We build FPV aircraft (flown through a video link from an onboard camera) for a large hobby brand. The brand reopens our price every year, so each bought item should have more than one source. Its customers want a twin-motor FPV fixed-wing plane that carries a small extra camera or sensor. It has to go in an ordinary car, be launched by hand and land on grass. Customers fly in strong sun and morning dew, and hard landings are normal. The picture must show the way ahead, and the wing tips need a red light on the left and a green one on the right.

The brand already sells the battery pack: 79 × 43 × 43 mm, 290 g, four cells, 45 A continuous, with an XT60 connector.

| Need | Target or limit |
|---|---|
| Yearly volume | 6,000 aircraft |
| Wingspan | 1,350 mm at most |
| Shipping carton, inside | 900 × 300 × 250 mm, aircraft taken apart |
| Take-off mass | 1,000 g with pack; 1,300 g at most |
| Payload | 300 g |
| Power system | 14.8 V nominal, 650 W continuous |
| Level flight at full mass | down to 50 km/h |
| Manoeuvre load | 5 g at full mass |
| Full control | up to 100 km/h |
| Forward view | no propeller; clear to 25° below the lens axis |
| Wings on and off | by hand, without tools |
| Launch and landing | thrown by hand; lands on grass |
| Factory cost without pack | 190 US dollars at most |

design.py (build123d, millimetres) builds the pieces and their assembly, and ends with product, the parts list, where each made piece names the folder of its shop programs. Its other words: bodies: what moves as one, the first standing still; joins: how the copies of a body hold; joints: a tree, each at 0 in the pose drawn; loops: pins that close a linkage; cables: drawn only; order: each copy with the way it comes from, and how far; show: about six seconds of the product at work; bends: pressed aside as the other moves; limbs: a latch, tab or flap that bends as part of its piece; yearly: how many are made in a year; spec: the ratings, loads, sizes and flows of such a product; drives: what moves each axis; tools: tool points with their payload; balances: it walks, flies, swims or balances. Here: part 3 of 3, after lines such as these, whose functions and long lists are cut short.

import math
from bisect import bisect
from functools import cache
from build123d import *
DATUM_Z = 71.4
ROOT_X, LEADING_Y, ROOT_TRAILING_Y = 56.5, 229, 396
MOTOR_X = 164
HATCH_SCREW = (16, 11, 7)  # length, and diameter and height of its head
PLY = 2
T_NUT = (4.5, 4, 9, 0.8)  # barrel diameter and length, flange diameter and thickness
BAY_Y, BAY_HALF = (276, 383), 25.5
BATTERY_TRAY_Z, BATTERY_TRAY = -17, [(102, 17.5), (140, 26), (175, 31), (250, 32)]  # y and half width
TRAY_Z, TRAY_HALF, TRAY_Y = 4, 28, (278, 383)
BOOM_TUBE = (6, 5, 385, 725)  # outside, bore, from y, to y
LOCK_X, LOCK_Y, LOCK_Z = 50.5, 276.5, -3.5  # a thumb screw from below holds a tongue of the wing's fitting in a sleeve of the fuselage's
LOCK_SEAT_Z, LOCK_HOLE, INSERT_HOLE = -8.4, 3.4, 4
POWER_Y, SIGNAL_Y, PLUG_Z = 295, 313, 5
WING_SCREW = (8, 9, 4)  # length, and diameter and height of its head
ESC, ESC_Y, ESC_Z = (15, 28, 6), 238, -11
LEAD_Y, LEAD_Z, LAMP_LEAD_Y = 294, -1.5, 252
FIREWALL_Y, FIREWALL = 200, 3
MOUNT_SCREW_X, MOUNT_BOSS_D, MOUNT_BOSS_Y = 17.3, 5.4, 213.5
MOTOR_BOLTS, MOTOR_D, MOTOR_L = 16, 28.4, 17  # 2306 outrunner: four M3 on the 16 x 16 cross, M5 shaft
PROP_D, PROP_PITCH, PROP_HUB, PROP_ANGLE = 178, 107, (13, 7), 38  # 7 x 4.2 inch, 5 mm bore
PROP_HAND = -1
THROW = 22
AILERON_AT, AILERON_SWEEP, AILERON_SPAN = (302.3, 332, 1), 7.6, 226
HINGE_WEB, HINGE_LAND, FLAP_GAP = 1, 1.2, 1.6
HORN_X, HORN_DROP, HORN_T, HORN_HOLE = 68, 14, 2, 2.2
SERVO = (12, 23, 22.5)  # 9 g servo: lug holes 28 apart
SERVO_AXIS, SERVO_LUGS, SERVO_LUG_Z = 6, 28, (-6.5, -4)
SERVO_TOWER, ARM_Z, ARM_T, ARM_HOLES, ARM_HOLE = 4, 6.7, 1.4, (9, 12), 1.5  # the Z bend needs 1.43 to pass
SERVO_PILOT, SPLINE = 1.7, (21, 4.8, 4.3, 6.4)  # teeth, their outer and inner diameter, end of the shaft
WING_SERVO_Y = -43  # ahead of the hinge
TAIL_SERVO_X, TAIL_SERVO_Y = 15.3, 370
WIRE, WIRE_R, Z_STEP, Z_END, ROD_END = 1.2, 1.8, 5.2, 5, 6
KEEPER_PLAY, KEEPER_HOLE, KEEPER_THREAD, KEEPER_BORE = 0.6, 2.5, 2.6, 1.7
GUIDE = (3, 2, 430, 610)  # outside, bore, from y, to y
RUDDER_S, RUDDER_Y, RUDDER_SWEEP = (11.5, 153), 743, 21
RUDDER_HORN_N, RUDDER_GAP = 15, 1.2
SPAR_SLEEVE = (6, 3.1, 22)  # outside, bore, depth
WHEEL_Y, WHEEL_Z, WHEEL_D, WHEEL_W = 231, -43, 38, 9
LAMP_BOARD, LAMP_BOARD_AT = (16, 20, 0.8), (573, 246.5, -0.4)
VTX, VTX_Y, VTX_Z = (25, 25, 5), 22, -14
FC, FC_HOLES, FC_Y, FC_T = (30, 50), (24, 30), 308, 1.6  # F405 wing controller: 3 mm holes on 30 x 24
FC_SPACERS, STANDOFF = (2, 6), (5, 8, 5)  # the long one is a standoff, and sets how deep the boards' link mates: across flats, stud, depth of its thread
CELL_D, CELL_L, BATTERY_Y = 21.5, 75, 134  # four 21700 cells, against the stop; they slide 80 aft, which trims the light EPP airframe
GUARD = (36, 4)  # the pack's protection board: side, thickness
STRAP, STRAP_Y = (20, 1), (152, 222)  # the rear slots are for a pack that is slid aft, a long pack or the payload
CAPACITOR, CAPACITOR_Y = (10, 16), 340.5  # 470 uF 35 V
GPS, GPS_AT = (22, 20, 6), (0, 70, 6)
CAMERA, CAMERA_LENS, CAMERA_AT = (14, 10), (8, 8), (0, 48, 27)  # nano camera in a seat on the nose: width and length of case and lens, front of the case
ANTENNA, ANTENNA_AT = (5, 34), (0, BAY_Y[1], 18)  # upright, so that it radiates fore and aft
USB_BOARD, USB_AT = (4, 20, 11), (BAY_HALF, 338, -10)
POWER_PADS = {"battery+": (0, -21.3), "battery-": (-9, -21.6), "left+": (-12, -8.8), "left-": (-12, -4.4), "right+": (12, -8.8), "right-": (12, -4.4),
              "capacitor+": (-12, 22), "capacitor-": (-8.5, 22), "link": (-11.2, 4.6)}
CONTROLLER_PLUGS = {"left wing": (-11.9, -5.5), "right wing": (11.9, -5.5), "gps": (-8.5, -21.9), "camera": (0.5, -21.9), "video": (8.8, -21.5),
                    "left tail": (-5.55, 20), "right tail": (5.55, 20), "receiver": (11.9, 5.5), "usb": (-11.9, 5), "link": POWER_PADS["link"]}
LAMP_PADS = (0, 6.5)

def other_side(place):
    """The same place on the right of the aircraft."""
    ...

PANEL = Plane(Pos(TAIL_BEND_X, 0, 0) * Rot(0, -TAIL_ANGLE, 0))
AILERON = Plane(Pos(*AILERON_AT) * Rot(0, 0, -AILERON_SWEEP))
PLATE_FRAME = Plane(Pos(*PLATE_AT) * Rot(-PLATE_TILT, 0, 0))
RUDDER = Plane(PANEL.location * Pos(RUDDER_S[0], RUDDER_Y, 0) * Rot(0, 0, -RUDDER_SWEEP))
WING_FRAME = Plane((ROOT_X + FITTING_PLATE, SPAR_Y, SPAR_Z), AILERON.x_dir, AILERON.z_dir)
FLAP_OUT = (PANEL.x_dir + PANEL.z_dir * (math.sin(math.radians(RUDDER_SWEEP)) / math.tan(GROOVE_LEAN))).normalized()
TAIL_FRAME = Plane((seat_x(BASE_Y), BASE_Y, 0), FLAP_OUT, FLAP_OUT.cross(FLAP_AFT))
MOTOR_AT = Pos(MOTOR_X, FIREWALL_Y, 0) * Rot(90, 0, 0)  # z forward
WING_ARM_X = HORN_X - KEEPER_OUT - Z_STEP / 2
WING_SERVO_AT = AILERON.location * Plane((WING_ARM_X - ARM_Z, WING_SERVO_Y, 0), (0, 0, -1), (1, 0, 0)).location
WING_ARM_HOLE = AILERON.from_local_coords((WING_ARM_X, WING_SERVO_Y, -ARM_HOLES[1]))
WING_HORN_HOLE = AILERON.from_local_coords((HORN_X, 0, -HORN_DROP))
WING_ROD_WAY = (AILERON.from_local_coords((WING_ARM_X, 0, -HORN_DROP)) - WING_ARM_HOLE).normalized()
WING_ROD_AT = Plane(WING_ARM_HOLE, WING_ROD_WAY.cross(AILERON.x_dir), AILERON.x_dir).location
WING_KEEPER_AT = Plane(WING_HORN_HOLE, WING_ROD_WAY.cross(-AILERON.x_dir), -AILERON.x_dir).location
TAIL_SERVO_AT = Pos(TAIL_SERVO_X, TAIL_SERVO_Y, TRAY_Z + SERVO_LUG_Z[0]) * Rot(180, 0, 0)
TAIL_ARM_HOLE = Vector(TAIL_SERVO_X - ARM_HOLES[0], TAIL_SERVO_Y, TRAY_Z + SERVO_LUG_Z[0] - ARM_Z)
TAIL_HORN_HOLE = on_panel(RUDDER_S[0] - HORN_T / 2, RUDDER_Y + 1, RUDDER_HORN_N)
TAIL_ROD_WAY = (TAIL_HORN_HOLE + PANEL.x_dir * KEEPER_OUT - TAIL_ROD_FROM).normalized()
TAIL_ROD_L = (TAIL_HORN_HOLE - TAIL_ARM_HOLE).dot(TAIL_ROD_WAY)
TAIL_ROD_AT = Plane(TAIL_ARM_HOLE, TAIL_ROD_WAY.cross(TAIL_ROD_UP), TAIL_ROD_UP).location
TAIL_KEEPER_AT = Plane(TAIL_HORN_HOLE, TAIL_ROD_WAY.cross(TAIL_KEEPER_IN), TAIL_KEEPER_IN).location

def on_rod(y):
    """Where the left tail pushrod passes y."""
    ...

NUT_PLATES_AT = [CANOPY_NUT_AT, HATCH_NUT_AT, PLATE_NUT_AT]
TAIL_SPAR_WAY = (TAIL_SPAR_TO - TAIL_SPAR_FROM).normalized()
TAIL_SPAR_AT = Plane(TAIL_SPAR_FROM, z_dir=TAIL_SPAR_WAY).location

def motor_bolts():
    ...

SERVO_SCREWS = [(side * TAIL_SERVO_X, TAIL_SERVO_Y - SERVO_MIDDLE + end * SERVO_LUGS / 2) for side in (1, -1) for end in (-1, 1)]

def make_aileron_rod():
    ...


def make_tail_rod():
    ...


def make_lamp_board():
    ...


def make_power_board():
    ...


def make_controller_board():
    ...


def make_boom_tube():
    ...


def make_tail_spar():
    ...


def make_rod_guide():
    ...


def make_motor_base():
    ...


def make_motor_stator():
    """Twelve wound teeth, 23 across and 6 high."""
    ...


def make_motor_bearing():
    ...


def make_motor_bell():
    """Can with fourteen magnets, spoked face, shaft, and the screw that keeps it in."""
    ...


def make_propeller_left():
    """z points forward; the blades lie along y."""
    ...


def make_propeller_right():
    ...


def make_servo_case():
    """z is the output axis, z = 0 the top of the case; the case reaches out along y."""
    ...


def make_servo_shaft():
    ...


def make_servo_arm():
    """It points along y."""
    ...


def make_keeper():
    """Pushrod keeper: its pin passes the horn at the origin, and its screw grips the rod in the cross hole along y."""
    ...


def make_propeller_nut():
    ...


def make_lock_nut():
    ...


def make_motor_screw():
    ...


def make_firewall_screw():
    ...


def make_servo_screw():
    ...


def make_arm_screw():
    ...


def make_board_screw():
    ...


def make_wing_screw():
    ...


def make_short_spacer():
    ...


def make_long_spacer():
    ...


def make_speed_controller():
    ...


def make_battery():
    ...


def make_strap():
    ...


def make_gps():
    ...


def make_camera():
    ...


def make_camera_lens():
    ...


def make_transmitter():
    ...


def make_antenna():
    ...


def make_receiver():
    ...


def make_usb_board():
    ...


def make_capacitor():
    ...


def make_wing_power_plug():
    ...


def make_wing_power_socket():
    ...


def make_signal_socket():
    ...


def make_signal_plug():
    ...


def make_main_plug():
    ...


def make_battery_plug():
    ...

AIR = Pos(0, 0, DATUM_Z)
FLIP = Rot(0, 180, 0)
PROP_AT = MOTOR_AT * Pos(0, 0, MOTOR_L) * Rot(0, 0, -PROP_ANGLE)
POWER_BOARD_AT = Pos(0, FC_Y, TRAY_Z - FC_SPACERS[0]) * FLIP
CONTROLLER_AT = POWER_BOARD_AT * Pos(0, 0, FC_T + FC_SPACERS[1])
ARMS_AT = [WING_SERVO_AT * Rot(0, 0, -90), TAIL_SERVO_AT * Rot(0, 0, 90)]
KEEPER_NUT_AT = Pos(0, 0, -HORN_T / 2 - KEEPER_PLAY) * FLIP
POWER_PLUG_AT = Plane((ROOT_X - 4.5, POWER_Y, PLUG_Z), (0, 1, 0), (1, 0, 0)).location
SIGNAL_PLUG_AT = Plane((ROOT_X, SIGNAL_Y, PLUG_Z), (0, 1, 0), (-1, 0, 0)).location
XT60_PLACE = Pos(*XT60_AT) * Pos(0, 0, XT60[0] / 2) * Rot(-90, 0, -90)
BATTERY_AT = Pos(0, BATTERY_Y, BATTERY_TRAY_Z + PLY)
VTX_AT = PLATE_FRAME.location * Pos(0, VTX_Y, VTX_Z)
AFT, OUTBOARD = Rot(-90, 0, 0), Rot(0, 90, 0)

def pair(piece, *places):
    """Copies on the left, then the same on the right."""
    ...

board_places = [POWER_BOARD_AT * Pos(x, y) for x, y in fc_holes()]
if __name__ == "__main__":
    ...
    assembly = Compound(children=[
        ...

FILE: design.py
        *pair(make_wing_screw(), Pos(LOCK_X, LOCK_Y, LOCK_SEAT_Z) * FLIP),  # Wing screw
        AIR * Pos(0, BOOM_TUBE[2], 0) * AFT * make_boom_tube(),  # Boom tube-1
        *pair(make_tail_spar(), TAIL_SPAR_AT),  # Tail spar
        *pair(make_motor_base(), MOTOR_AT),  # Motor base
        *pair(make_motor_stator(), MOTOR_AT),  # Motor stator
        *pair(make_motor_bearing(), MOTOR_AT * Pos(0, 0, 1), MOTOR_AT * Pos(0, 0, 9)),  # Motor bearing
        *pair(make_motor_bell(), MOTOR_AT),  # Motor bell
        *pair(make_motor_screw(), *(MOTOR_AT * Pos(bolt.position) * Pos(0, 0, -FIREWALL) * FLIP for bolt in motor_bolts())),  # Motor screw
        *pair(make_firewall_screw(), MOTOR_AT * Pos(MOUNT_SCREW_X, 0), MOTOR_AT * Pos(-MOUNT_SCREW_X, 0)),  # Firewall screw
        AIR * PROP_AT * make_propeller_left(),  # Propeller left-1
        AIR * other_side(PROP_AT) * make_propeller_right(),  # Propeller right-1
        *pair(make_propeller_nut(), PROP_AT * Pos(0, 0, PROP_HUB[1])),  # Propeller nut
        *pair(make_speed_controller(), Pos(MOTOR_X, ESC_Y, ESC_Z) * FLIP),  # Speed controller
        *pair(make_servo_case(), WING_SERVO_AT, TAIL_SERVO_AT),  # Servo
        *pair(make_servo_shaft(), *ARMS_AT),  # Servo shaft
        *pair(make_servo_arm(), *ARMS_AT),  # Servo arm
        *pair(make_arm_screw(), *(place * Pos(0, 0, ARM_Z + ARM_T / 2) for place in ARMS_AT)),  # Arm screw
        *pair(make_servo_screw(), *(Pos(x, y, TRAY_Z + SERVO_LUG_Z[0] - SERVO_LUG_Z[1]) * FLIP for x, y in SERVO_SCREWS[:2])),  # Servo screw
        *pair(make_aileron_rod(), WING_ROD_AT),  # Aileron rod
        *pair(make_tail_rod(), TAIL_ROD_AT),  # Tail rod
        *pair(make_rod_guide(), Plane(on_rod(GUIDE[2]), z_dir=TAIL_ROD_WAY).location),  # Rod guide
        *pair(make_keeper(), WING_KEEPER_AT, TAIL_KEEPER_AT),  # Keeper
        *pair(make_lock_nut(), WING_KEEPER_AT * KEEPER_NUT_AT, TAIL_KEEPER_AT * KEEPER_NUT_AT),  # Keeper nut
        *pair(make_lamp_board(), Pos(*LAMP_BOARD_AT)),  # Light board
        AIR * POWER_BOARD_AT * make_power_board(),  # Power board-1
        AIR * CONTROLLER_AT * make_controller_board(),  # Controller board-1
        *[AIR * place * Pos(0, 0, -FC_SPACERS[0]) * make_short_spacer() for place in board_places],  # Short spacer
        *[AIR * place * Pos(0, 0, FC_T) * make_long_spacer() for place in board_places],  # Long spacer
        *[AIR * place * Pos(0, 0, 2 * FC_T + FC_SPACERS[1]) * make_board_screw() for place in board_places],  # Board screw
        AIR * Pos(-CAPACITOR[1] / 2, CAPACITOR_Y, TRAY_Z - CAPACITOR[0] / 2) * OUTBOARD * make_capacitor(),  # Capacitor-1
        AIR * Pos(*USB_AT) * make_usb_board(),  # USB and buzzer board-1
        AIR * other_side(Pos(*USB_AT)) * OUTBOARD * make_receiver(),  # Receiver-1
        AIR * Pos(*GPS_AT) * make_gps(),  # GPS-1
        AIR * Pos(*CAMERA_AT) * make_camera(),  # Camera-1
        AIR * Pos(*CAMERA_AT) * make_camera_lens(),  # Camera lens-1
        AIR * VTX_AT * make_transmitter(),  # Video transmitter-1
        AIR * Pos(*ANTENNA_AT) * make_antenna(),  # Antenna-1
        *pair(make_wing_power_plug(), POWER_PLUG_AT),  # Wing power plug
        *pair(make_wing_power_socket(), POWER_PLUG_AT),  # Wing power socket
        *pair(make_signal_socket(), SIGNAL_PLUG_AT),  # Signal socket
        *pair(make_signal_plug(), SIGNAL_PLUG_AT),  # Signal plug
        AIR * XT60_PLACE * make_main_plug(),  # Main plug-1
        AIR * XT60_PLACE * make_battery_plug(),  # Battery plug-1
        AIR * BATTERY_AT * make_battery(),  # Battery-1
        AIR * Pos(0, STRAP_Y[0], BATTERY_TRAY_Z + PLY) * make_strap(),  # Battery strap-1
    ])


# ---------------------------------------------------------------- product

SIDES = ((1, "left", 1), (2, "right", -1))  # copy number, name, sign of x


def spot(point, side=1):
    x, y, z = point
    return [round(side * x, 3), round(y, 3), round(z + DATUM_Z, 3)]


def way(vector, side=1):
    x, y, z = vector
    return [round(side * x, 5), round(y, 5), round(z, 5)]


def turn_axis(vector, side):
    """An axis about which the mirrored part turns the same way."""
    return [side * c for c in way(vector, side)]


def made(folder, material, finish, **more):
    return {"folder": folder, "material": material, "finish": finish, **more}


def bought(name, finish, material, grams, **more):
    return {"bought": name, "finish": finish, "material": material, "grams": grams, **more}


def thread(male, d, pitch, start, end):
    return {"male": male, "d": d, "pitch": pitch, "from": list(start), "to": list(end)}


def put(copies, come_from=None, travel=None, **more):
    step = {"put": [copies] if isinstance(copies, str) else copies, **more}
    return step if come_from is None else {**step, "from": list(come_from), "travel": travel}


def cable(d, colour, points, side=1):
    points = [Vector(p) for p in points]
    ways = [(points[min(k + 1, len(points) - 1)] - points[max(k - 1, 0)]).normalized() for k in range(len(points))]
    return {"d": d, "finish": f"{colour} rubber", "through": [["airframe", spot(p, side), way(w, side)] for p, w in zip(points, ways)]}


def pad(name, rise=0):
    return (POWER_BOARD_AT * Pos(*POWER_PADS[name], FC_T + rise)).position


def port(name, rise=0):
    return (CONTROLLER_AT * Pos(*CONTROLLER_PLUGS[name], FC_T + rise)).position


MOTOR = "2306 brushless outrunner motor 1600 rpm/V, 14.8 V 30 A"
CAMERA_NAME = "nano FPV camera 14 mm, 5 V"
SERVO_NAME = "9 g servo 5 V, 0.18 N m"
BOTTOM, TOP, FORE, BACK = (0, 0, -1), (0, 0, 1), (0, -1, 0), (0, 1, 0)
WING_SERVO_THROW, TAIL_SERVO_THROW = 25, 35
ESC_MID = ESC_Z - ESC[2] / 2


def servo_number(n, tail):
    return 2 * n - 1 + tail


def side_joins(n, name):
    wing, tail, half = f"Wing {name}-1", f"Tail {name}-1", f"Fuselage {name}-1"
    return [
        *([copy, half, "glue"] for copy in (f"Fuselage fitting {name}-1", f"Rod guide-{n}", "Controller tray-1", "Battery tray-1", "Nut plate-1", "Nut plate-2",
                                            "Nut plate-3", "Wheel well-1", "Skid-1", "Boom tube-1", "Tail base-1")),
        *([copy, wing, "glue"] for copy in (f"Wing fitting {name}-1", f"Motor mount-{n}", f"Light cover {name}-1", f"Light board-{n}",
                                            f"Speed controller-{n}", f"Servo-{servo_number(n, 0)}", f"Aileron horn-{n}")),
        [f"Joiner stop-{n}", f"Wing spar-{n}", "glue"], [f"Spar plug-{n}", f"Wing spar-{n}", "glue"], [f"Tail spar-{n}", f"Tail root {name}-1", "glue"],
        [wing, f"Wing spar-{n}", "overmould"], [tail, f"Tail spar-{n}", "overmould"], [tail, f"Tail root {name}-1", "overmould"],
        [f"Tail horn {name}-1", tail, "glue"], [f"Fin-{n}", tail, "glue"],
        [f"Wing insert-{n}", f"Wing fitting {name}-1", "press"],
        [f"Wing power plug-{n}", f"Wing fitting {name}-1", "glue"], [f"Wing power socket-{n}", f"Wing power plug-{n}", "press"],
        [f"Signal socket-{n}", f"Fuselage fitting {name}-1", "glue"], [f"Signal plug-{n}", f"Signal socket-{n}", "press"],
        [f"Keeper-{servo_number(n, 0)}", f"Aileron rod-{n}", "clamp"], [f"Keeper-{servo_number(n, 1)}", f"Tail rod-{n}", "clamp"],
    ]


def side_bodies(n, name):
    a, t = servo_number(n, 0), servo_number(n, 1)
    return {f"{name} propeller": [f"Motor bell-{n}", f"Propeller {name}-1", f"Propeller nut-{n}"],
            f"{name} aileron arm": [f"Servo shaft-{a}", f"Servo arm-{a}", f"Arm screw-{a}"], f"{name} aileron rod": [f"Aileron rod-{n}", f"Keeper-{a}", f"Keeper nut-{a}"],
            f"{name} tail arm": [f"Servo shaft-{t}", f"Servo arm-{t}", f"Arm screw-{t}"], f"{name} tail rod": [f"Tail rod-{n}", f"Keeper-{t}", f"Keeper nut-{t}"]}


def side_joints(name, side):
    def joint(title, kind, on, moves, at, axis, **more):
        return {"name": f"{name} {title}", "type": kind, "on": on, "moves": f"{name} {moves}", "at": spot(at, side), "axis": turn_axis(axis, side), **more}

    return [
        joint("propeller", "hinge", "airframe", "propeller", (MOTOR_X, FIREWALL_Y - 7, 0), (0, PROP_HAND, 0)),
        joint("aileron servo", "hinge", "airframe", "aileron arm", WING_SERVO_AT.position, AILERON.x_dir, range=[-WING_SERVO_THROW, WING_SERVO_THROW]),
        joint("aileron rod", "hinge", f"{name} aileron arm", "aileron rod", WING_ARM_HOLE, AILERON.x_dir),
        joint("tail servo", "hinge", "airframe", "tail arm", TAIL_SERVO_AT.position, TOP, range=[-TAIL_SERVO_THROW, TAIL_SERVO_THROW]),
        joint("tail rod", "ball", f"{name} tail arm", "tail rod", TAIL_ARM_HOLE, TOP),
    ]


def side_limbs(n, name, side):
    def box(frame, hinge, x0, x1, aft, high):
        x, y, z = frame.to_local_coords(hinge.origin)
        inner, outer = side * (x + x0), side * (x + x1)
        return [[min(inner, outer), y, z - high], [max(inner, outer), y + aft, z + high]]

    along = FLAP_OUT.dot(PANEL.x_dir)
    return [
        {"name": f"{name} aileron", "of": f"Wing {name}-1", "box": box(WING_FRAME, AILERON, -FLAP_GAP / 2, AILERON_SPAN + FLAP_GAP / 2, 45, 12),
         "at": spot(AILERON.from_local_coords((AILERON_SPAN / 2, 0, 0)), side), "axis": turn_axis(AILERON.x_dir, side), "range": [-THROW, THROW], "with": [f"Aileron horn-{n}"]},
        {"name": f"{name} ruddervator", "of": f"Tail {name}-1", "box": box(TAIL_FRAME, RUDDER, -(HORN_T + RUDDER_GAP) / 2 * along, (RUDDER_S[1] - RUDDER_S[0] + FLAP_GAP / 2 + 0.25) * along, 40, 90),
         "at": spot(RUDDER.from_local_coords((75, 0, 0)), side), "axis": turn_axis(RUDDER.x_dir, side), "range": [-THROW, THROW], "with": [f"Tail horn {name}-1"]},
    ]


def side_cables(name, side):
    x, (lamp_x, lamp_y, lamp_z), root = MOTOR_X, LAMP_BOARD_AT, POWER_PLUG_AT.position.X
    servo_end = AILERON.from_local_coords((WING_ARM_X - ARM_Z - SERVO[2], WING_SERVO_Y + 14.5, -2.4))
    z, esc_end = LEAD_Z - 0.7, ESC_Y + ESC[1] / 2

    def to_nacelle(lane):
        """Along the wing's groove and round its corner."""
        return [(94, LEAD_Y + lane, z), (120, LEAD_Y + lane, z), (146, LEAD_Y + lane, z), (x - 3 + 0.8 * lane, LEAD_Y - 4 + 0.8 * lane, z - 0.3), (x + lane, LEAD_Y - 19, z - 0.8)]

    def from_plug(lane):
        """A loop in the wing's plug bay, which pays out as the wing is drawn off."""
        return [(ROOT_X + 3, SIGNAL_Y + lane - 3, PLUG_Z), (74, SIGNAL_Y + lane, 5.5), (92, SIGNAL_Y + lane, 5), (96 + lane, SIGNAL_Y - 3, 3), (92, SIGNAL_Y - 7 - lane / 2, 1),
                (80 + lane, SIGNAL_Y - 7 - lane / 2, 0), (79 + lane, LEAD_Y + lane + 2, z)]

    wires = []
    for pole, colour, off, lane in (("+", "red", -1, -4.2), ("-", "black", 1, -1.8)):
        start, y = pad("left" + pole), POWER_Y + 2.5 * off
        wires += [(2.2, colour, [start, (16.5, start.Y, -2.5), (22.5, start.Y + 2, 2), (21, start.Y + 3, 13), (15, start.Y + 2, 25), (7, start.Y - 2, 25),
                                 (6, y, 16), (17, y, 11.5), (28, y, PLUG_Z + 2), (root - 8, y, PLUG_Z)]),  # its loop pays out as the wing is drawn off
                  (2.2, colour, [(root + 13, y, PLUG_Z), (77, y - 2 - off / 2, 2), *to_nacelle(lane), (x + lane, esc_end + 9, -9), (x + lane, esc_end, ESC_MID)])]
    wires += [(1.6, "black", [(x + off, ESC_Y - ESC[1] / 2, ESC_MID), (x + off, 212, -12), (x + off, FIREWALL_Y + 1.5, -11.2), (x + off / 2, FIREWALL_Y - 4.6, -8.8)]) for off in (-2.2, 0, 2.2)]
    wires += [
        (2, "grey", [port("left wing", 3), port("left wing", 7) + Vector(4, 0, 0), (23, SIGNAL_Y - 10, -9), (27, SIGNAL_Y - 7, 1), (37, SIGNAL_Y - 1, PLUG_Z), (ROOT_X - 8, SIGNAL_Y, PLUG_Z)]),
        (1.4, "white", [*from_plug(0.6), *to_nacelle(0.6), (x + 0.6, esc_end + 9, -9), (x + 0.6, esc_end, ESC_MID)]),
        (1.4, "grey", [*from_plug(2.4), *to_nacelle(2.4), (x + 3.5, LAMP_LEAD_Y + 6, z - 0.5), (x + 11, LAMP_LEAD_Y, z - 0.2),
                       *((at, LAMP_LEAD_Y, z - 0.1) for at in (x + 25, 300, 450, lamp_x - 14)), (lamp_x + LAMP_PADS[0], lamp_y + LAMP_PADS[1], lamp_z - 0.7)]),
        (2, "orange", [*from_plug(4.5), *((at, LEAD_Y + 4.5, z) for at in (96, 130, x)), *((at, LEAD_Y + 4.5, z + 1) for at in (x + 20, 260, servo_end.X - 15)), servo_end]),
        (2, "orange", [(TAIL_SERVO_X, TAIL_SERVO_Y - SERVO[1] + SERVO_AXIS, 17), (11, 346, 16), (3, 349, 13), (1.5, 359, 8), (1.5, 358, -3), (3, 350, -12), (4, 338, -21), port("left tail", 8)]),
    ]
    return [cable(d, colour, points, side) for d, colour, points in wires]

def centre_cables():
    plug_x, plug_y, plug_z = XT60_PLACE.position
    vtx_end, (_, cam_y, cam_z) = (VTX_AT * Pos(0, VTX[1] / 2, 1)).position, CAMERA_AT
    wires = []
    for pole, colour, off in (("+", "red", -3.6), ("-", "black", 3.6)):
        end, leg = pad("battery" + pole), pad("capacitor" + pole)
        wires += [(3.2, colour, [(off, BATTERY_Y + CELL_L / 2 + GUARD[1], 14), (off + 5, 187, 12 + off), (plug_x - 6, 198, plug_z + 7 + off), (plug_x, plug_y - 9, plug_z + off)]),
                  (3.2, colour, [(plug_x, plug_y + 16, plug_z + off), (plug_x - 1, 250, plug_z - 2 + 0.8 * off), (15, 259.5, -11 + off / 2), (4 + 0.9 * off, 268, -9 + off / 3),
                                 (end.X * 0.9, 277, -6), (end.X, end.Y - 4, -3.2), end]),
                  (1, colour, [(CAPACITOR[1] / 2, CAPACITOR_Y - 0.7 * off, -1), (12 - 0.5 * off, CAPACITOR_Y - 3 - 0.7 * off, -2.2), (leg.X, leg.Y + 3, -2.4), leg])]

    def down_the_side(lift):
        return [(x, y, z + lift) for x, y, z in ((-22, 93, 3), (-25.5, 108, -1), (-26.5, 135, -7), (-27, 200, -12), (-27, 245, -12.5), (-18, 261, -13), (-7, 269, -14), (-4, 278, -15))]

    wires += [
        (2, "white", [(-6, GPS_AT[1] + GPS[1] / 2, GPS_AT[2] + 1), (-13, 86, 5), *down_the_side(0), port("gps", 4)]),
        (1.8, "yellow", [(0, cam_y + CAMERA[1], cam_z - 5), (0, 68, cam_z - 7), (-2, 78, cam_z - 9), (-13, 87, 12), *down_the_side(2.2), port("camera", 4)]),
        (1.8, "yellow", [vtx_end + Vector(-5, 0, 0), (-5, 328.5, 46), (-12, 324, 25), (-21, 304, 10), (-22, 291, -4), (-17, 284, -14), port("video", 4)]),
        (1.4, "black", [vtx_end + Vector(4, 0, 0), (3, 329, 46), (2, 341, 35), (0, 360, 22), (0, 371, 11), (0, 380, 11), (0, BAY_Y[1] - 1, ANTENNA_AT[2])]),
        (1.8, "white", [(-USB_AT[0] + 2, USB_AT[1] - 9, USB_AT[2]), (-22, 322, -13), (-17, 315, -17), port("receiver", 4)]),
        (1.8, "white", [(USB_AT[0] - 1, USB_AT[1] - 10, USB_AT[2] + 3), (22.5, 322, -12), (17, 315, -17), port("usb", 4)]),
    ]
    return [cable(*wire) for wire in wires]


def half_steps(n, name, side):
    """While the half lies open, the pushrod's end is passed out through its slit, and the rod is swung in with its guide and the servo's arm."""
    swing = 6
    return [put(f"Fuselage {name}-1"),
            put(f"@{name} pushrod", way(-TAIL_ROD_WAY.rotate(Axis.Z, -swing), side), 240, turn={"at": spot(on_rod(GUIDE[3] - 15), side), "axis": turn_axis(TOP, side), "angle": -swing})]


def pushrod_group(n, name, side):
    """The Z bend is hooked through the loose arm at the bench."""
    return {"group": f"{name} pushrod", "steps": [
        put(f"Servo arm-{servo_number(n, 1)}"), put(f"Tail rod-{n}", in_place="threaded"), put(f"Rod guide-{n}", way(TAIL_ROD_WAY, side), TAIL_ROD_L)]}


def tail_steps(n, name, side):
    """The pushrod is drawn forward while servo and panel go in; then it slides aft into the keeper, and its arm goes on the spline."""
    k, outward = servo_number(n, 1), Plane(TAIL_KEEPER_AT).z_dir
    forward = {copy: way(TAIL_ROD_WAY * -30, side) for copy in (f"Tail rod-{n}", f"Servo arm-{k}")}
    return [{"group": f"{name} tail", "steps": [
        put(f"Tail root {name}-1"), put(f"Tail spar-{n}", way(TAIL_SPAR_WAY, side), SPAR_SLEEVE[2] + 5), put(f"Tail {name}-1", in_place="poured"),
        put(f"Tail horn {name}-1", BACK, 45), put(f"Fin-{n}", way(-PANEL.z_dir, side), 20),
        put(f"Keeper-{k}", way(outward, side), 10), put(f"Keeper nut-{k}", way(-outward, side), 10)]},
        put([f"Servo-{k}", f"Servo shaft-{k}"], BOTTOM, 60, aside=forward), put([f"Servo screw-{2 * n - 1}", f"Servo screw-{2 * n}"], BOTTOM, 50),
        put(f"@{name} tail", (side, 0, 0), 40, aside=forward), put(f"Tail screw-{n}", BOTTOM, 30), put(f"Arm screw-{k}", BOTTOM, 40)]


def wing_steps(n, name, side):
    out, k, span = (side, 0, 0), servo_number(n, 0), way(AILERON.x_dir, side)
    return [
        {"group": f"{name} fitting", "steps": [put(f"Wing fitting {name}-1"), put(f"Wing insert-{n}", TOP, 25), put(f"Wing power plug-{n}", (-side, 0, 0), 25)]},
        {"group": f"{name} linkage", "steps": [
            put(f"Aileron rod-{n}"), put(f"Servo arm-{k}", along=f"Aileron rod-{n}"), put([f"Servo-{k}", f"Servo shaft-{k}"], way(-AILERON.x_dir, side), 10),
            put(f"Arm screw-{k}", span, 10), put(f"Keeper-{k}", way(WING_ROD_WAY, side), ROD_END + 5),
            put(f"Aileron horn-{n}", span, 10), put(f"Keeper nut-{k}", span, 15)]},
        {"group": f"{name} drive", "steps": [
            put(f"Firewall-{n}"),
            put([f"Motor base-{n}", f"Motor stator-{n}", f"Motor bearing-{2 * n - 1}", f"Motor bearing-{2 * n}", f"Motor bell-{n}"], FORE, 20),
            put([f"Motor screw-{4 * n - i}" for i in range(4)], BACK, 15)]},
        {"group": f"{name} wing", "steps": [
            put(f"Wing spar-{n}"), put(f"Joiner stop-{n}", out, 320), put(f"Spar plug-{n}", out, 15), put(f"Wing {name}-1", in_place="poured"),
            put(f"@{name} fitting", (-side, 0, 0), 25), put(f"Motor mount-{n}", FORE, 50),
            put(f"Speed controller-{n}", BOTTOM, 20), put(f"Light board-{n}", BOTTOM, 15), put(f"Light cover {name}-1", FORE, 30),
            put(f"@{name} linkage", BOTTOM, 25), put(f"@{name} drive", FORE, 20), put([f"Firewall screw-{2 * n - 1}", f"Firewall screw-{2 * n}"], FORE, 50),
            put(f"Wing power socket-{n}", (-side, 0, 0), 20)]},
        put(f"Signal plug-{n}", out, 20), put(f"@{name} wing", out, 160), put(f"Wing screw-{n}", BOTTOM, 20),
    ]


FROM_RIGHT = (-1, 0, 0)

product = {
    "name": "Twin-motor FPV aircraft",
    "yearly": 6000,
    "balances": True,  # it flies, and is launched by hand; on the ground nothing keeps it upright, and it leans from wheel and skid onto a fin or wing tip
    "pieces": {
        # The light covers are smoked and let the light through
        "Fuselage left": made("fuselage_left", "foam", "white plastic"),
        "Fuselage right": made("fuselage_right", "foam", "white plastic"),
        "Canopy": made("canopy", "foam", "black plastic"),
        "Belly hatch": made("belly_hatch", "foam", "white plastic"),
        **{f"{piece} {name}": made(f"{piece} {name}".lower().replace(" ", "_"), material, finish) for _, name, _ in SIDES for piece, material, finish in (
            ("Wing", "foam", "white plastic"), ("Tail", "foam", "white plastic"), ("Fuselage fitting", "ASA", "black plastic"),
            ("Wing fitting", "ASA", "black plastic"), ("Light cover", "PC", "#303032 plastic"), ("Tail root", "PA6-GF30", "black plastic"),
            ("Tail horn", "PA6", "black plastic"))},
        "Motor mount": made("motor_mount", "PA6-GF30", "black plastic"),
        "Firewall": made("firewall", "PA6-GF30", "black plastic"),
        "Transmitter plate": made("transmitter_plate", "ASA", "black plastic"),
        "Tail base": made("tail_base", "ASA", "black plastic"),
        "Aileron horn": made("aileron_horn", "PA6", "black plastic"),
        "Fin": made("fin", "ASA", "white plastic"),
        "Skid": made("skid", "ASA", "white plastic"),
        "Wheel": made("wheel", "PA6", "black plastic"),
        "Wheel well": made("wheel_well", "ASA", "black plastic"),
        "Controller tray": made("controller_tray", "plywood", "plywood"),
        "Battery tray": made("battery_tray", "plywood", "plywood"),
        "Nut plate": made("nut_plate", "plywood", "plywood"),
        "Tongue": made("tongue", "plywood", "plywood"),
        "Aileron rod": made("aileron_rod", "stainless spring steel 301", "stainless steel"),
        "Tail rod": made("tail_rod", "stainless spring steel 301", "stainless steel", flexible=True),
        "Light board": made("light_board", "FR4", "white plastic"),
        "Power board": made("power_board", "FR4", "black plastic"),
        "Controller board": made("controller_board", "FR4", "black plastic"),
        "Wing spar": bought("carbon tube 8 x 6.1 x 420", "black plastic", "carbon fibre", 13),
        "Wing joiner": bought("carbon tube 6 x 4 x 340, ends chamfered", "black plastic", "carbon fibre", 8),
        "Joiner stop": bought("EVA foam plug 6 x 10", "black rubber", "foam", 0.05),
        "Spar plug": bought("beech dowel 6 x 10", "beech", "beech", 0.2),
        "Boom tube": bought("carbon tube 6 x 5 x 340", "black plastic", "carbon fibre", 4.5),
        "Tail spar": bought("carbon rod 3 x 196", "black plastic", "carbon fibre", 2.1),
        "Rod guide": bought("pushrod guide tube 3 x 2 x 180", "white plastic", "PA6", 0.7),
        "Motor base": bought(MOTOR, "black paint", "aluminium", 2.2, threads=[thread(False, 3, 0.5, (*tuple(b.position)[:2], 0), (*tuple(b.position)[:2], 3.5)) for b in motor_bolts()]),
        "Motor stator": bought(MOTOR, "copper", "copper", 14),
        "Motor bearing": bought(MOTOR, "steel", "steel", 1),
        "Motor bell": bought(MOTOR, "black paint", "aluminium", 12.5, threads=[thread(True, 5, 0.8, (0, 0, MOTOR_L + 13.7), (0, 0, MOTOR_L + 5))]),
        "Propeller left": bought("propeller 7 x 4.2, clockwise seen from behind", "black plastic", "PC", 3.8),
        "Propeller right": bought("propeller 7 x 4.2, anticlockwise seen from behind", "black plastic", "PC", 3.8),
        "Propeller nut": {"bought": "ISO7040 M5", "finish": "blackened steel"},
        "Motor screw": {"bought": "ISO4762 M3x6", "finish": "blackened steel"},  # goes in with thread lock
        "Firewall screw": {"bought": "TAPPING 2.2x9.5", "finish": "blackened steel"},
        "Servo screw": {"bought": "TAPPING 2.2x6.5"},
        "Tail screw": {"bought": "ISO7045 M2x12"},
        "Tail nut": {"bought": "ISO10511 M2"},
        "Plate screw": {"bought": "ISO7380 M3x12", "finish": "blackened steel"},
        "Board screw": {"bought": "ISO7045 M3x6"},
        "Wing insert": {"bought": "INSERT M3x4"},
        "Keeper nut": {"bought": "ISO10511 M2"},
        "Axle": {"bought": "ISO2338 2x16"},
        "Wing screw": bought("thumb screw M3 x 8, fluted plastic head with cross recess", "black plastic", "steel", 0.7, threads=[thread(True, 3, 0.5, (0, 0, 0), (0, 0, -WING_SCREW[0]))]),
        "Hatch screw": bought("thumb screw M3 x 16, fluted plastic head with cross recess", "black plastic", "steel", 1.5, threads=[thread(True, 3, 0.5, (0, 0, 0), (0, 0, -HATCH_SCREW[0]))]),
        "Blind nut": bought("flanged blind nut M3 for plywood", "aluminium", "aluminium", 0.2, threads=[thread(False, 3, 0.5, (0, 0, 0), (0, 0, T_NUT[1]))]),
        "Short spacer": bought("nylon spacer 6 x 3.2 x 2", "black plastic", "PA6", 0.05),
        "Long spacer": bought("nylon standoff M3 x 6, male and female", "black plastic", "PA6", 0.2, threads=[
            thread(True, 3, 0.5, (0, 0, 0), (0, 0, -STANDOFF[1])), thread(False, 3, 0.5, (0, 0, FC_SPACERS[1]), (0, 0, FC_SPACERS[1] - STANDOFF[2]))]),
        "Servo": bought(SERVO_NAME, "black plastic", "ABS", 8.2),  # 9 g with shaft, arm and screw
        "Servo shaft": bought(SERVO_NAME, "white plastic", "acetal", 0.3, threads=[thread(False, 2, 0.4, (0, 0, SPLINE[3]), (0, 0, SPLINE[3] - 6))]),
        "Servo arm": bought("servo arm, 21 splines, holes of 1.5 at 9 and 12", "white plastic", "acetal", 0.25),
        "Arm screw": {"bought": "ISO7045 M2x5"},
        "Keeper": bought("pushrod keeper clip with clamp screw, for 1.2 mm wire", "steel", "steel", 0.8, threads=[thread(True, 2, 0.4, (0, 0, -HORN_T / 2), (0, 0, -HORN_T / 2 - KEEPER_PLAY - KEEPER_THREAD))]),
        "Speed controller": bought("brushless ESC 30 A, 2 to 4 cells, sleeved", "#1d3f8f plastic", "FR4", 6),
        "Capacitor": bought("electrolytic capacitor 470 uF 35 V", "black plastic", "aluminium", 1.8),
        "USB and buzzer board": bought("USB-C and buzzer module 5 V", "black plastic", "FR4", 1.5),
        "Receiver": bought("2.4 GHz radio receiver 5 V", "#1f6b3a plastic", "FR4", 1.5),
        "GPS": bought("GPS module 22 x 20 x 6, 5 V", "#c9b08a plastic", "FR4", 5.5),
        "Camera": bought(CAMERA_NAME, "white plastic", "ABS", 2),
        "Camera lens": bought(CAMERA_NAME, "black plastic", "ABS", 1),
        "Video transmitter": bought("5.8 GHz video transmitter 9 V 3 W", "aluminium", "FR4", 4),
        "Antenna": bought("5.8 GHz sleeve dipole antenna", "black plastic", "ABS", 1),
        "Wing power plug": bought("XT30 plug 30 A", "yellow plastic", "PA6", 0.9),
        "Wing power socket": bought("XT30 socket 30 A", "yellow plastic", "PA6", 0.9),
        "Signal socket": bought("five-pin 1.5 mm wire socket", "white plastic", "PA6", 0.25),
        "Signal plug": bought("five-pin 1.5 mm wire plug", "white plastic", "PA6", 0.2),
        "Main plug": bought("XT60 plug 60 A", "yellow plastic", "PA6", 3.3),
        "Battery plug": bought("XT60 socket 60 A", "yellow plastic", "PA6", 3.5),
        "Battery": bought("lithium-ion battery pack 4S1P 21700, 14.8 V 4200 mAh, 45 A and 70 A for 10 s, with balance lead, thermistor and protection board on its charging lead",
                          "#2a55b0 plastic", "steel", 290),
        "Battery strap": bought("hook-and-loop strap 20 x 200, rubberised inside", "black fabric", "fabric", 2.5),
    },
    "bodies": {"airframe": [], "wheel": ["Wheel-1"], **{k: v for n, name, _ in SIDES for k, v in side_bodies(n, name).items()}},
    # Glue on foam is a contact adhesive for polypropylene. GPS, camera, transmitter, receiver, USB board, capacitor, XT60 and ESCs stick on with foam tape, and peel off
    # The strap only loops through the tray's slots, and closes round the pack with hook and loop
    "joins": [
        ["Fuselage left-1", "Fuselage right-1", "glue"], ["Axle-1", "Wheel well-1", "glue"], ["Boom tube-1", "Tail base-1", "glue"],
        ["Tongue-1", "Canopy-1", "glue"], ["Tongue-2", "Belly hatch-1", "glue"],
        *([f"Blind nut-{k}", f"Nut plate-{k}" if k < 4 else "Controller tray-1", "glue"] for k in range(1, 8)),
        *([copy, "Fuselage left-1", "glue"] for copy in ("GPS-1", "Camera-1", "Antenna-1", "Video transmitter-1", "USB and buzzer board-1")),
        ["Receiver-1", "Fuselage right-1", "glue"], ["Capacitor-1", "Controller tray-1", "glue"],
        *([f"Short spacer-{k}", "Controller tray-1", "glue"] for k in range(1, 5)),
        ["Main plug-1", "Battery tray-1", "glue"], ["Battery plug-1", "Main plug-1", "press"],
        ["Battery strap-1", "Battery-1", "tie"], ["Battery strap-1", "Battery tray-1", "glue"],
        *(join for n, name, _ in SIDES for join in side_joins(n, name)),
    ],
    "joints": [{"name": "wheel", "type": "hinge", "on": "airframe", "moves": "wheel", "at": spot((0, WHEEL_Y, WHEEL_Z)), "axis": [1, 0, 0]},
               *(joint for _, name, side in SIDES for joint in side_joints(name, side))],
    "limbs": [limb for side in SIDES for limb in side_limbs(*side)],
    "loops": [loop for _, name, side in SIDES for loop in (
        {"between": [f"{name} aileron rod", f"{name} aileron"], "at": spot(WING_HORN_HOLE, side), "axis": turn_axis(AILERON.x_dir, side)},
        {"between": [f"{name} tail rod", f"{name} ruddervator"], "type": "ball", "at": spot(TAIL_HORN_HOLE, side), "axis": turn_axis(PANEL.x_dir, side)})],
    "bends": [[f"Tail rod-{n}", f"Rod guide-{n}"] for n, _, _ in SIDES],
    "drives": [drive for n, name, _ in SIDES for drive in (
        {"joint": f"{name} propeller", "by": [f"Motor stator-{n}", f"Motor bell-{n}"], "rated": 0.12, "peak": 0.18, "speed": 102000},
        *({"joint": f"{name} {flap} servo", "by": [f"Servo-{servo_number(n, tail)}", f"Servo shaft-{servo_number(n, tail)}"], "rated": 0.06, "peak": 0.18, "speed": 600}
          for tail, flap in enumerate(("aileron", "tail"))))],
    "tools": [{"on": "Battery tray-1", "at": spot((0, WHEEL_Y, 0)), "payload_kg": 0.3}],
    # Rails
    #   14.8 V, 45 A and 62 A peak: pack, XT60, current shunt on the power board, then 18 AWG through an XT30 to each 30 A ESC, and three phase wires to its motor.
    #     Full throttle at rest is about 16,300 rpm, 20 A and 10 N a side. The controller reads the shunt and eases the throttles to 45 A after 2 s, and at 3 V a cell;
    #     it turns for home at 3.3 V a cell. The pack's protection board only ends charging: nothing cuts the supply in flight.
    #   5 V, 5 A: converter on the power board, six 1 A contacts and eight for ground in the link between the boards; 3.9 A at most. Each wing (servo 0.7 A at stall,
    #     tip light 0.2 A) and each tail servo has a 1.1 A resettable fuse; processor, GPS, receiver, camera and buzzer lie ahead of the fuses.
    #   9 V, 2 A: converter on the power board; video transmitter.
    #   3.3 V, 0.3 A: regulator on the controller board, fed from the 5 V rail or from USB through a diode each; processor, inertial sensor and barometer.
    # Each wing's five-wire lead carries ground, 5 V, throttle, aileron and its own light data; each tail servo has a three-wire lead.
    # The USB board's seven-wire lead carries ground, 5 V for the buzzer, the host's 5 V, the data pair, the buzzer's signal and the boot button, which closes to the host's 5 V.
    # The ESCs sense the rotors from the windings, and each servo reads its own potentiometer. There are no brakes.
    # Stop: the radio's arming switch cuts both throttles, and pulling the XT60 isolates everything.
    "cables": centre_cables() + [c for _, name, side in SIDES for c in side_cables(name, side)],
    # The wings and tail panels are steamed from beads round their spars
    "order": [
        {"group": "wheel", "steps": [put("Wheel well-1"), put("Wheel-1", BOTTOM, 40), put("Axle-1", (1, 0, 0), 25)]},
        {"group": "tray", "steps": [put("Controller tray-1"), put([f"Blind nut-{k}" for k in range(4, 8)], TOP, 10), put([f"Short spacer-{k}" for k in range(1, 5)], BOTTOM, 10)]},
        *({"group": f"nut {k}", "steps": [put(f"Nut plate-{k}"), put(f"Blind nut-{k}", way(Plane(place).z_dir), 10)]} for k, place in enumerate(NUT_PLATES_AT, 1)),
        {"group": "boom", "steps": [put("Tail base-1"), *(put(f"Tail nut-{n}", (side, 0, 0), 15) for n, _, side in SIDES), put("Boom tube-1", FORE, 35)]},
        *(pushrod_group(*side) for side in SIDES),
        {"group": "right half", "steps": half_steps(*SIDES[1])},
        *half_steps(*SIDES[0]),
        *(put(group, FROM_RIGHT, 45) for group in ("@wheel", "@tray", "@nut 1", "@nut 2", "@nut 3", "@boom")),
        put(["Battery tray-1", "Skid-1", "Antenna-1"], FROM_RIGHT, 45),
        put("@right half", FROM_RIGHT, 60),
        put(["Camera-1", "Camera lens-1"], TOP, 25), put("GPS-1", path=[[0, 70, 0], [0, 0, 90]]),
        *(step for n, name, side in SIDES for step in (
            {"group": f"{name} socket", "steps": [put(f"Fuselage fitting {name}-1"), put(f"Signal socket-{n}", (side, 0, 0), 15)]},
            put(f"@{name} socket", (side, 0, 0), 30))),
        put("Video transmitter-1", way(PLATE_FRAME.z_dir), 30),
        put("Transmitter plate-1", path=[[0, 7, 1], [0, 0, 25]], turn={"at": spot(PLATE_FRAME.from_local_coords((0, 0, -2))), "axis": [1, 0, 0], "angle": 12}),
        put("Plate screw-1", way(PLATE_FRAME.z_dir), 25),
        *(step for side in SIDES for step in tail_steps(*side)),
        put(["Receiver-1", "USB and buzzer board-1"], BOTTOM, 60),
        # The power board's leads are soldered on at the bench; their plugs pass the gate and the wing passages
        put("Power board-1", BOTTOM, 60), put([f"Long spacer-{k}" for k in range(1, 5)], BOTTOM, 60), put("Capacitor-1", BOTTOM, 60),
        put("Controller board-1", BOTTOM, 60), put([f"Board screw-{k}" for k in range(1, 5)], BOTTOM, 60), put("Main plug-1", path=[[0, 0, 10], [-15, -10, 0], [0, 0, 80]]),
        put("Wing joiner-1", (1, 0, 0), 270),
        *(step for side in SIDES for step in wing_steps(*side)),
        *(step for n, name, _ in SIDES for step in (put(f"Propeller {name}-1", FORE, 25), put(f"Propeller nut-{n}", FORE, 20))),
        put("Battery-1", path=[[0, 20, 0], [0, 0, 90]]), put("Battery strap-1", in_place="tied"), put("Battery plug-1", path=[[0, -10, 0], [-15, 0, 10], [0, 0, 80]]),
        {"group": "canopy", "steps": [put("Canopy-1"), put("Tongue-1", BOTTOM, 25)]},
        # Each lid goes in tilted, tongue first, and slides forward as it is closed
        put("@canopy", (0, 0.7, 0.7), 70, turn={"at": spot((0, 90, 74)), "axis": [1, 0, 0], "angle": 18}), put("Hatch screw-1", TOP, 30),
        {"group": "hatch", "steps": [put("Belly hatch-1"), put("Tongue-2", TOP, 15)]},
        put("@hatch", (0, 0.85, -0.5), 70, turn={"at": spot((0, 270, -70)), "axis": [1, 0, 0], "angle": -18}), put("Hatch screw-2", BOTTOM, 30),
    ],
    "show": [{"move": {"left propeller": 720 * k, "right propeller": 720 * k, "left aileron servo": roll * WING_SERVO_THROW, "right aileron servo": -roll * WING_SERVO_THROW,
                       "left tail servo": (pitch + yaw) * TAIL_SERVO_THROW, "right tail servo": (pitch - yaw) * TAIL_SERVO_THROW, "wheel": 360}, "seconds": 0.8, "steady": True}
             for k, (roll, pitch, yaw) in enumerate(((0, 0, 0), (0, 1, 0), (1, 0, 0), (-1, 0, 0), (0, 0, 1), (0, 0, -1), (0, -1, 0), (0, 0, 0)), 1)],
    "spec": {"size": [1200, 810, None], "grams": 1000, "volts": 14.8, "watts": 650},
}
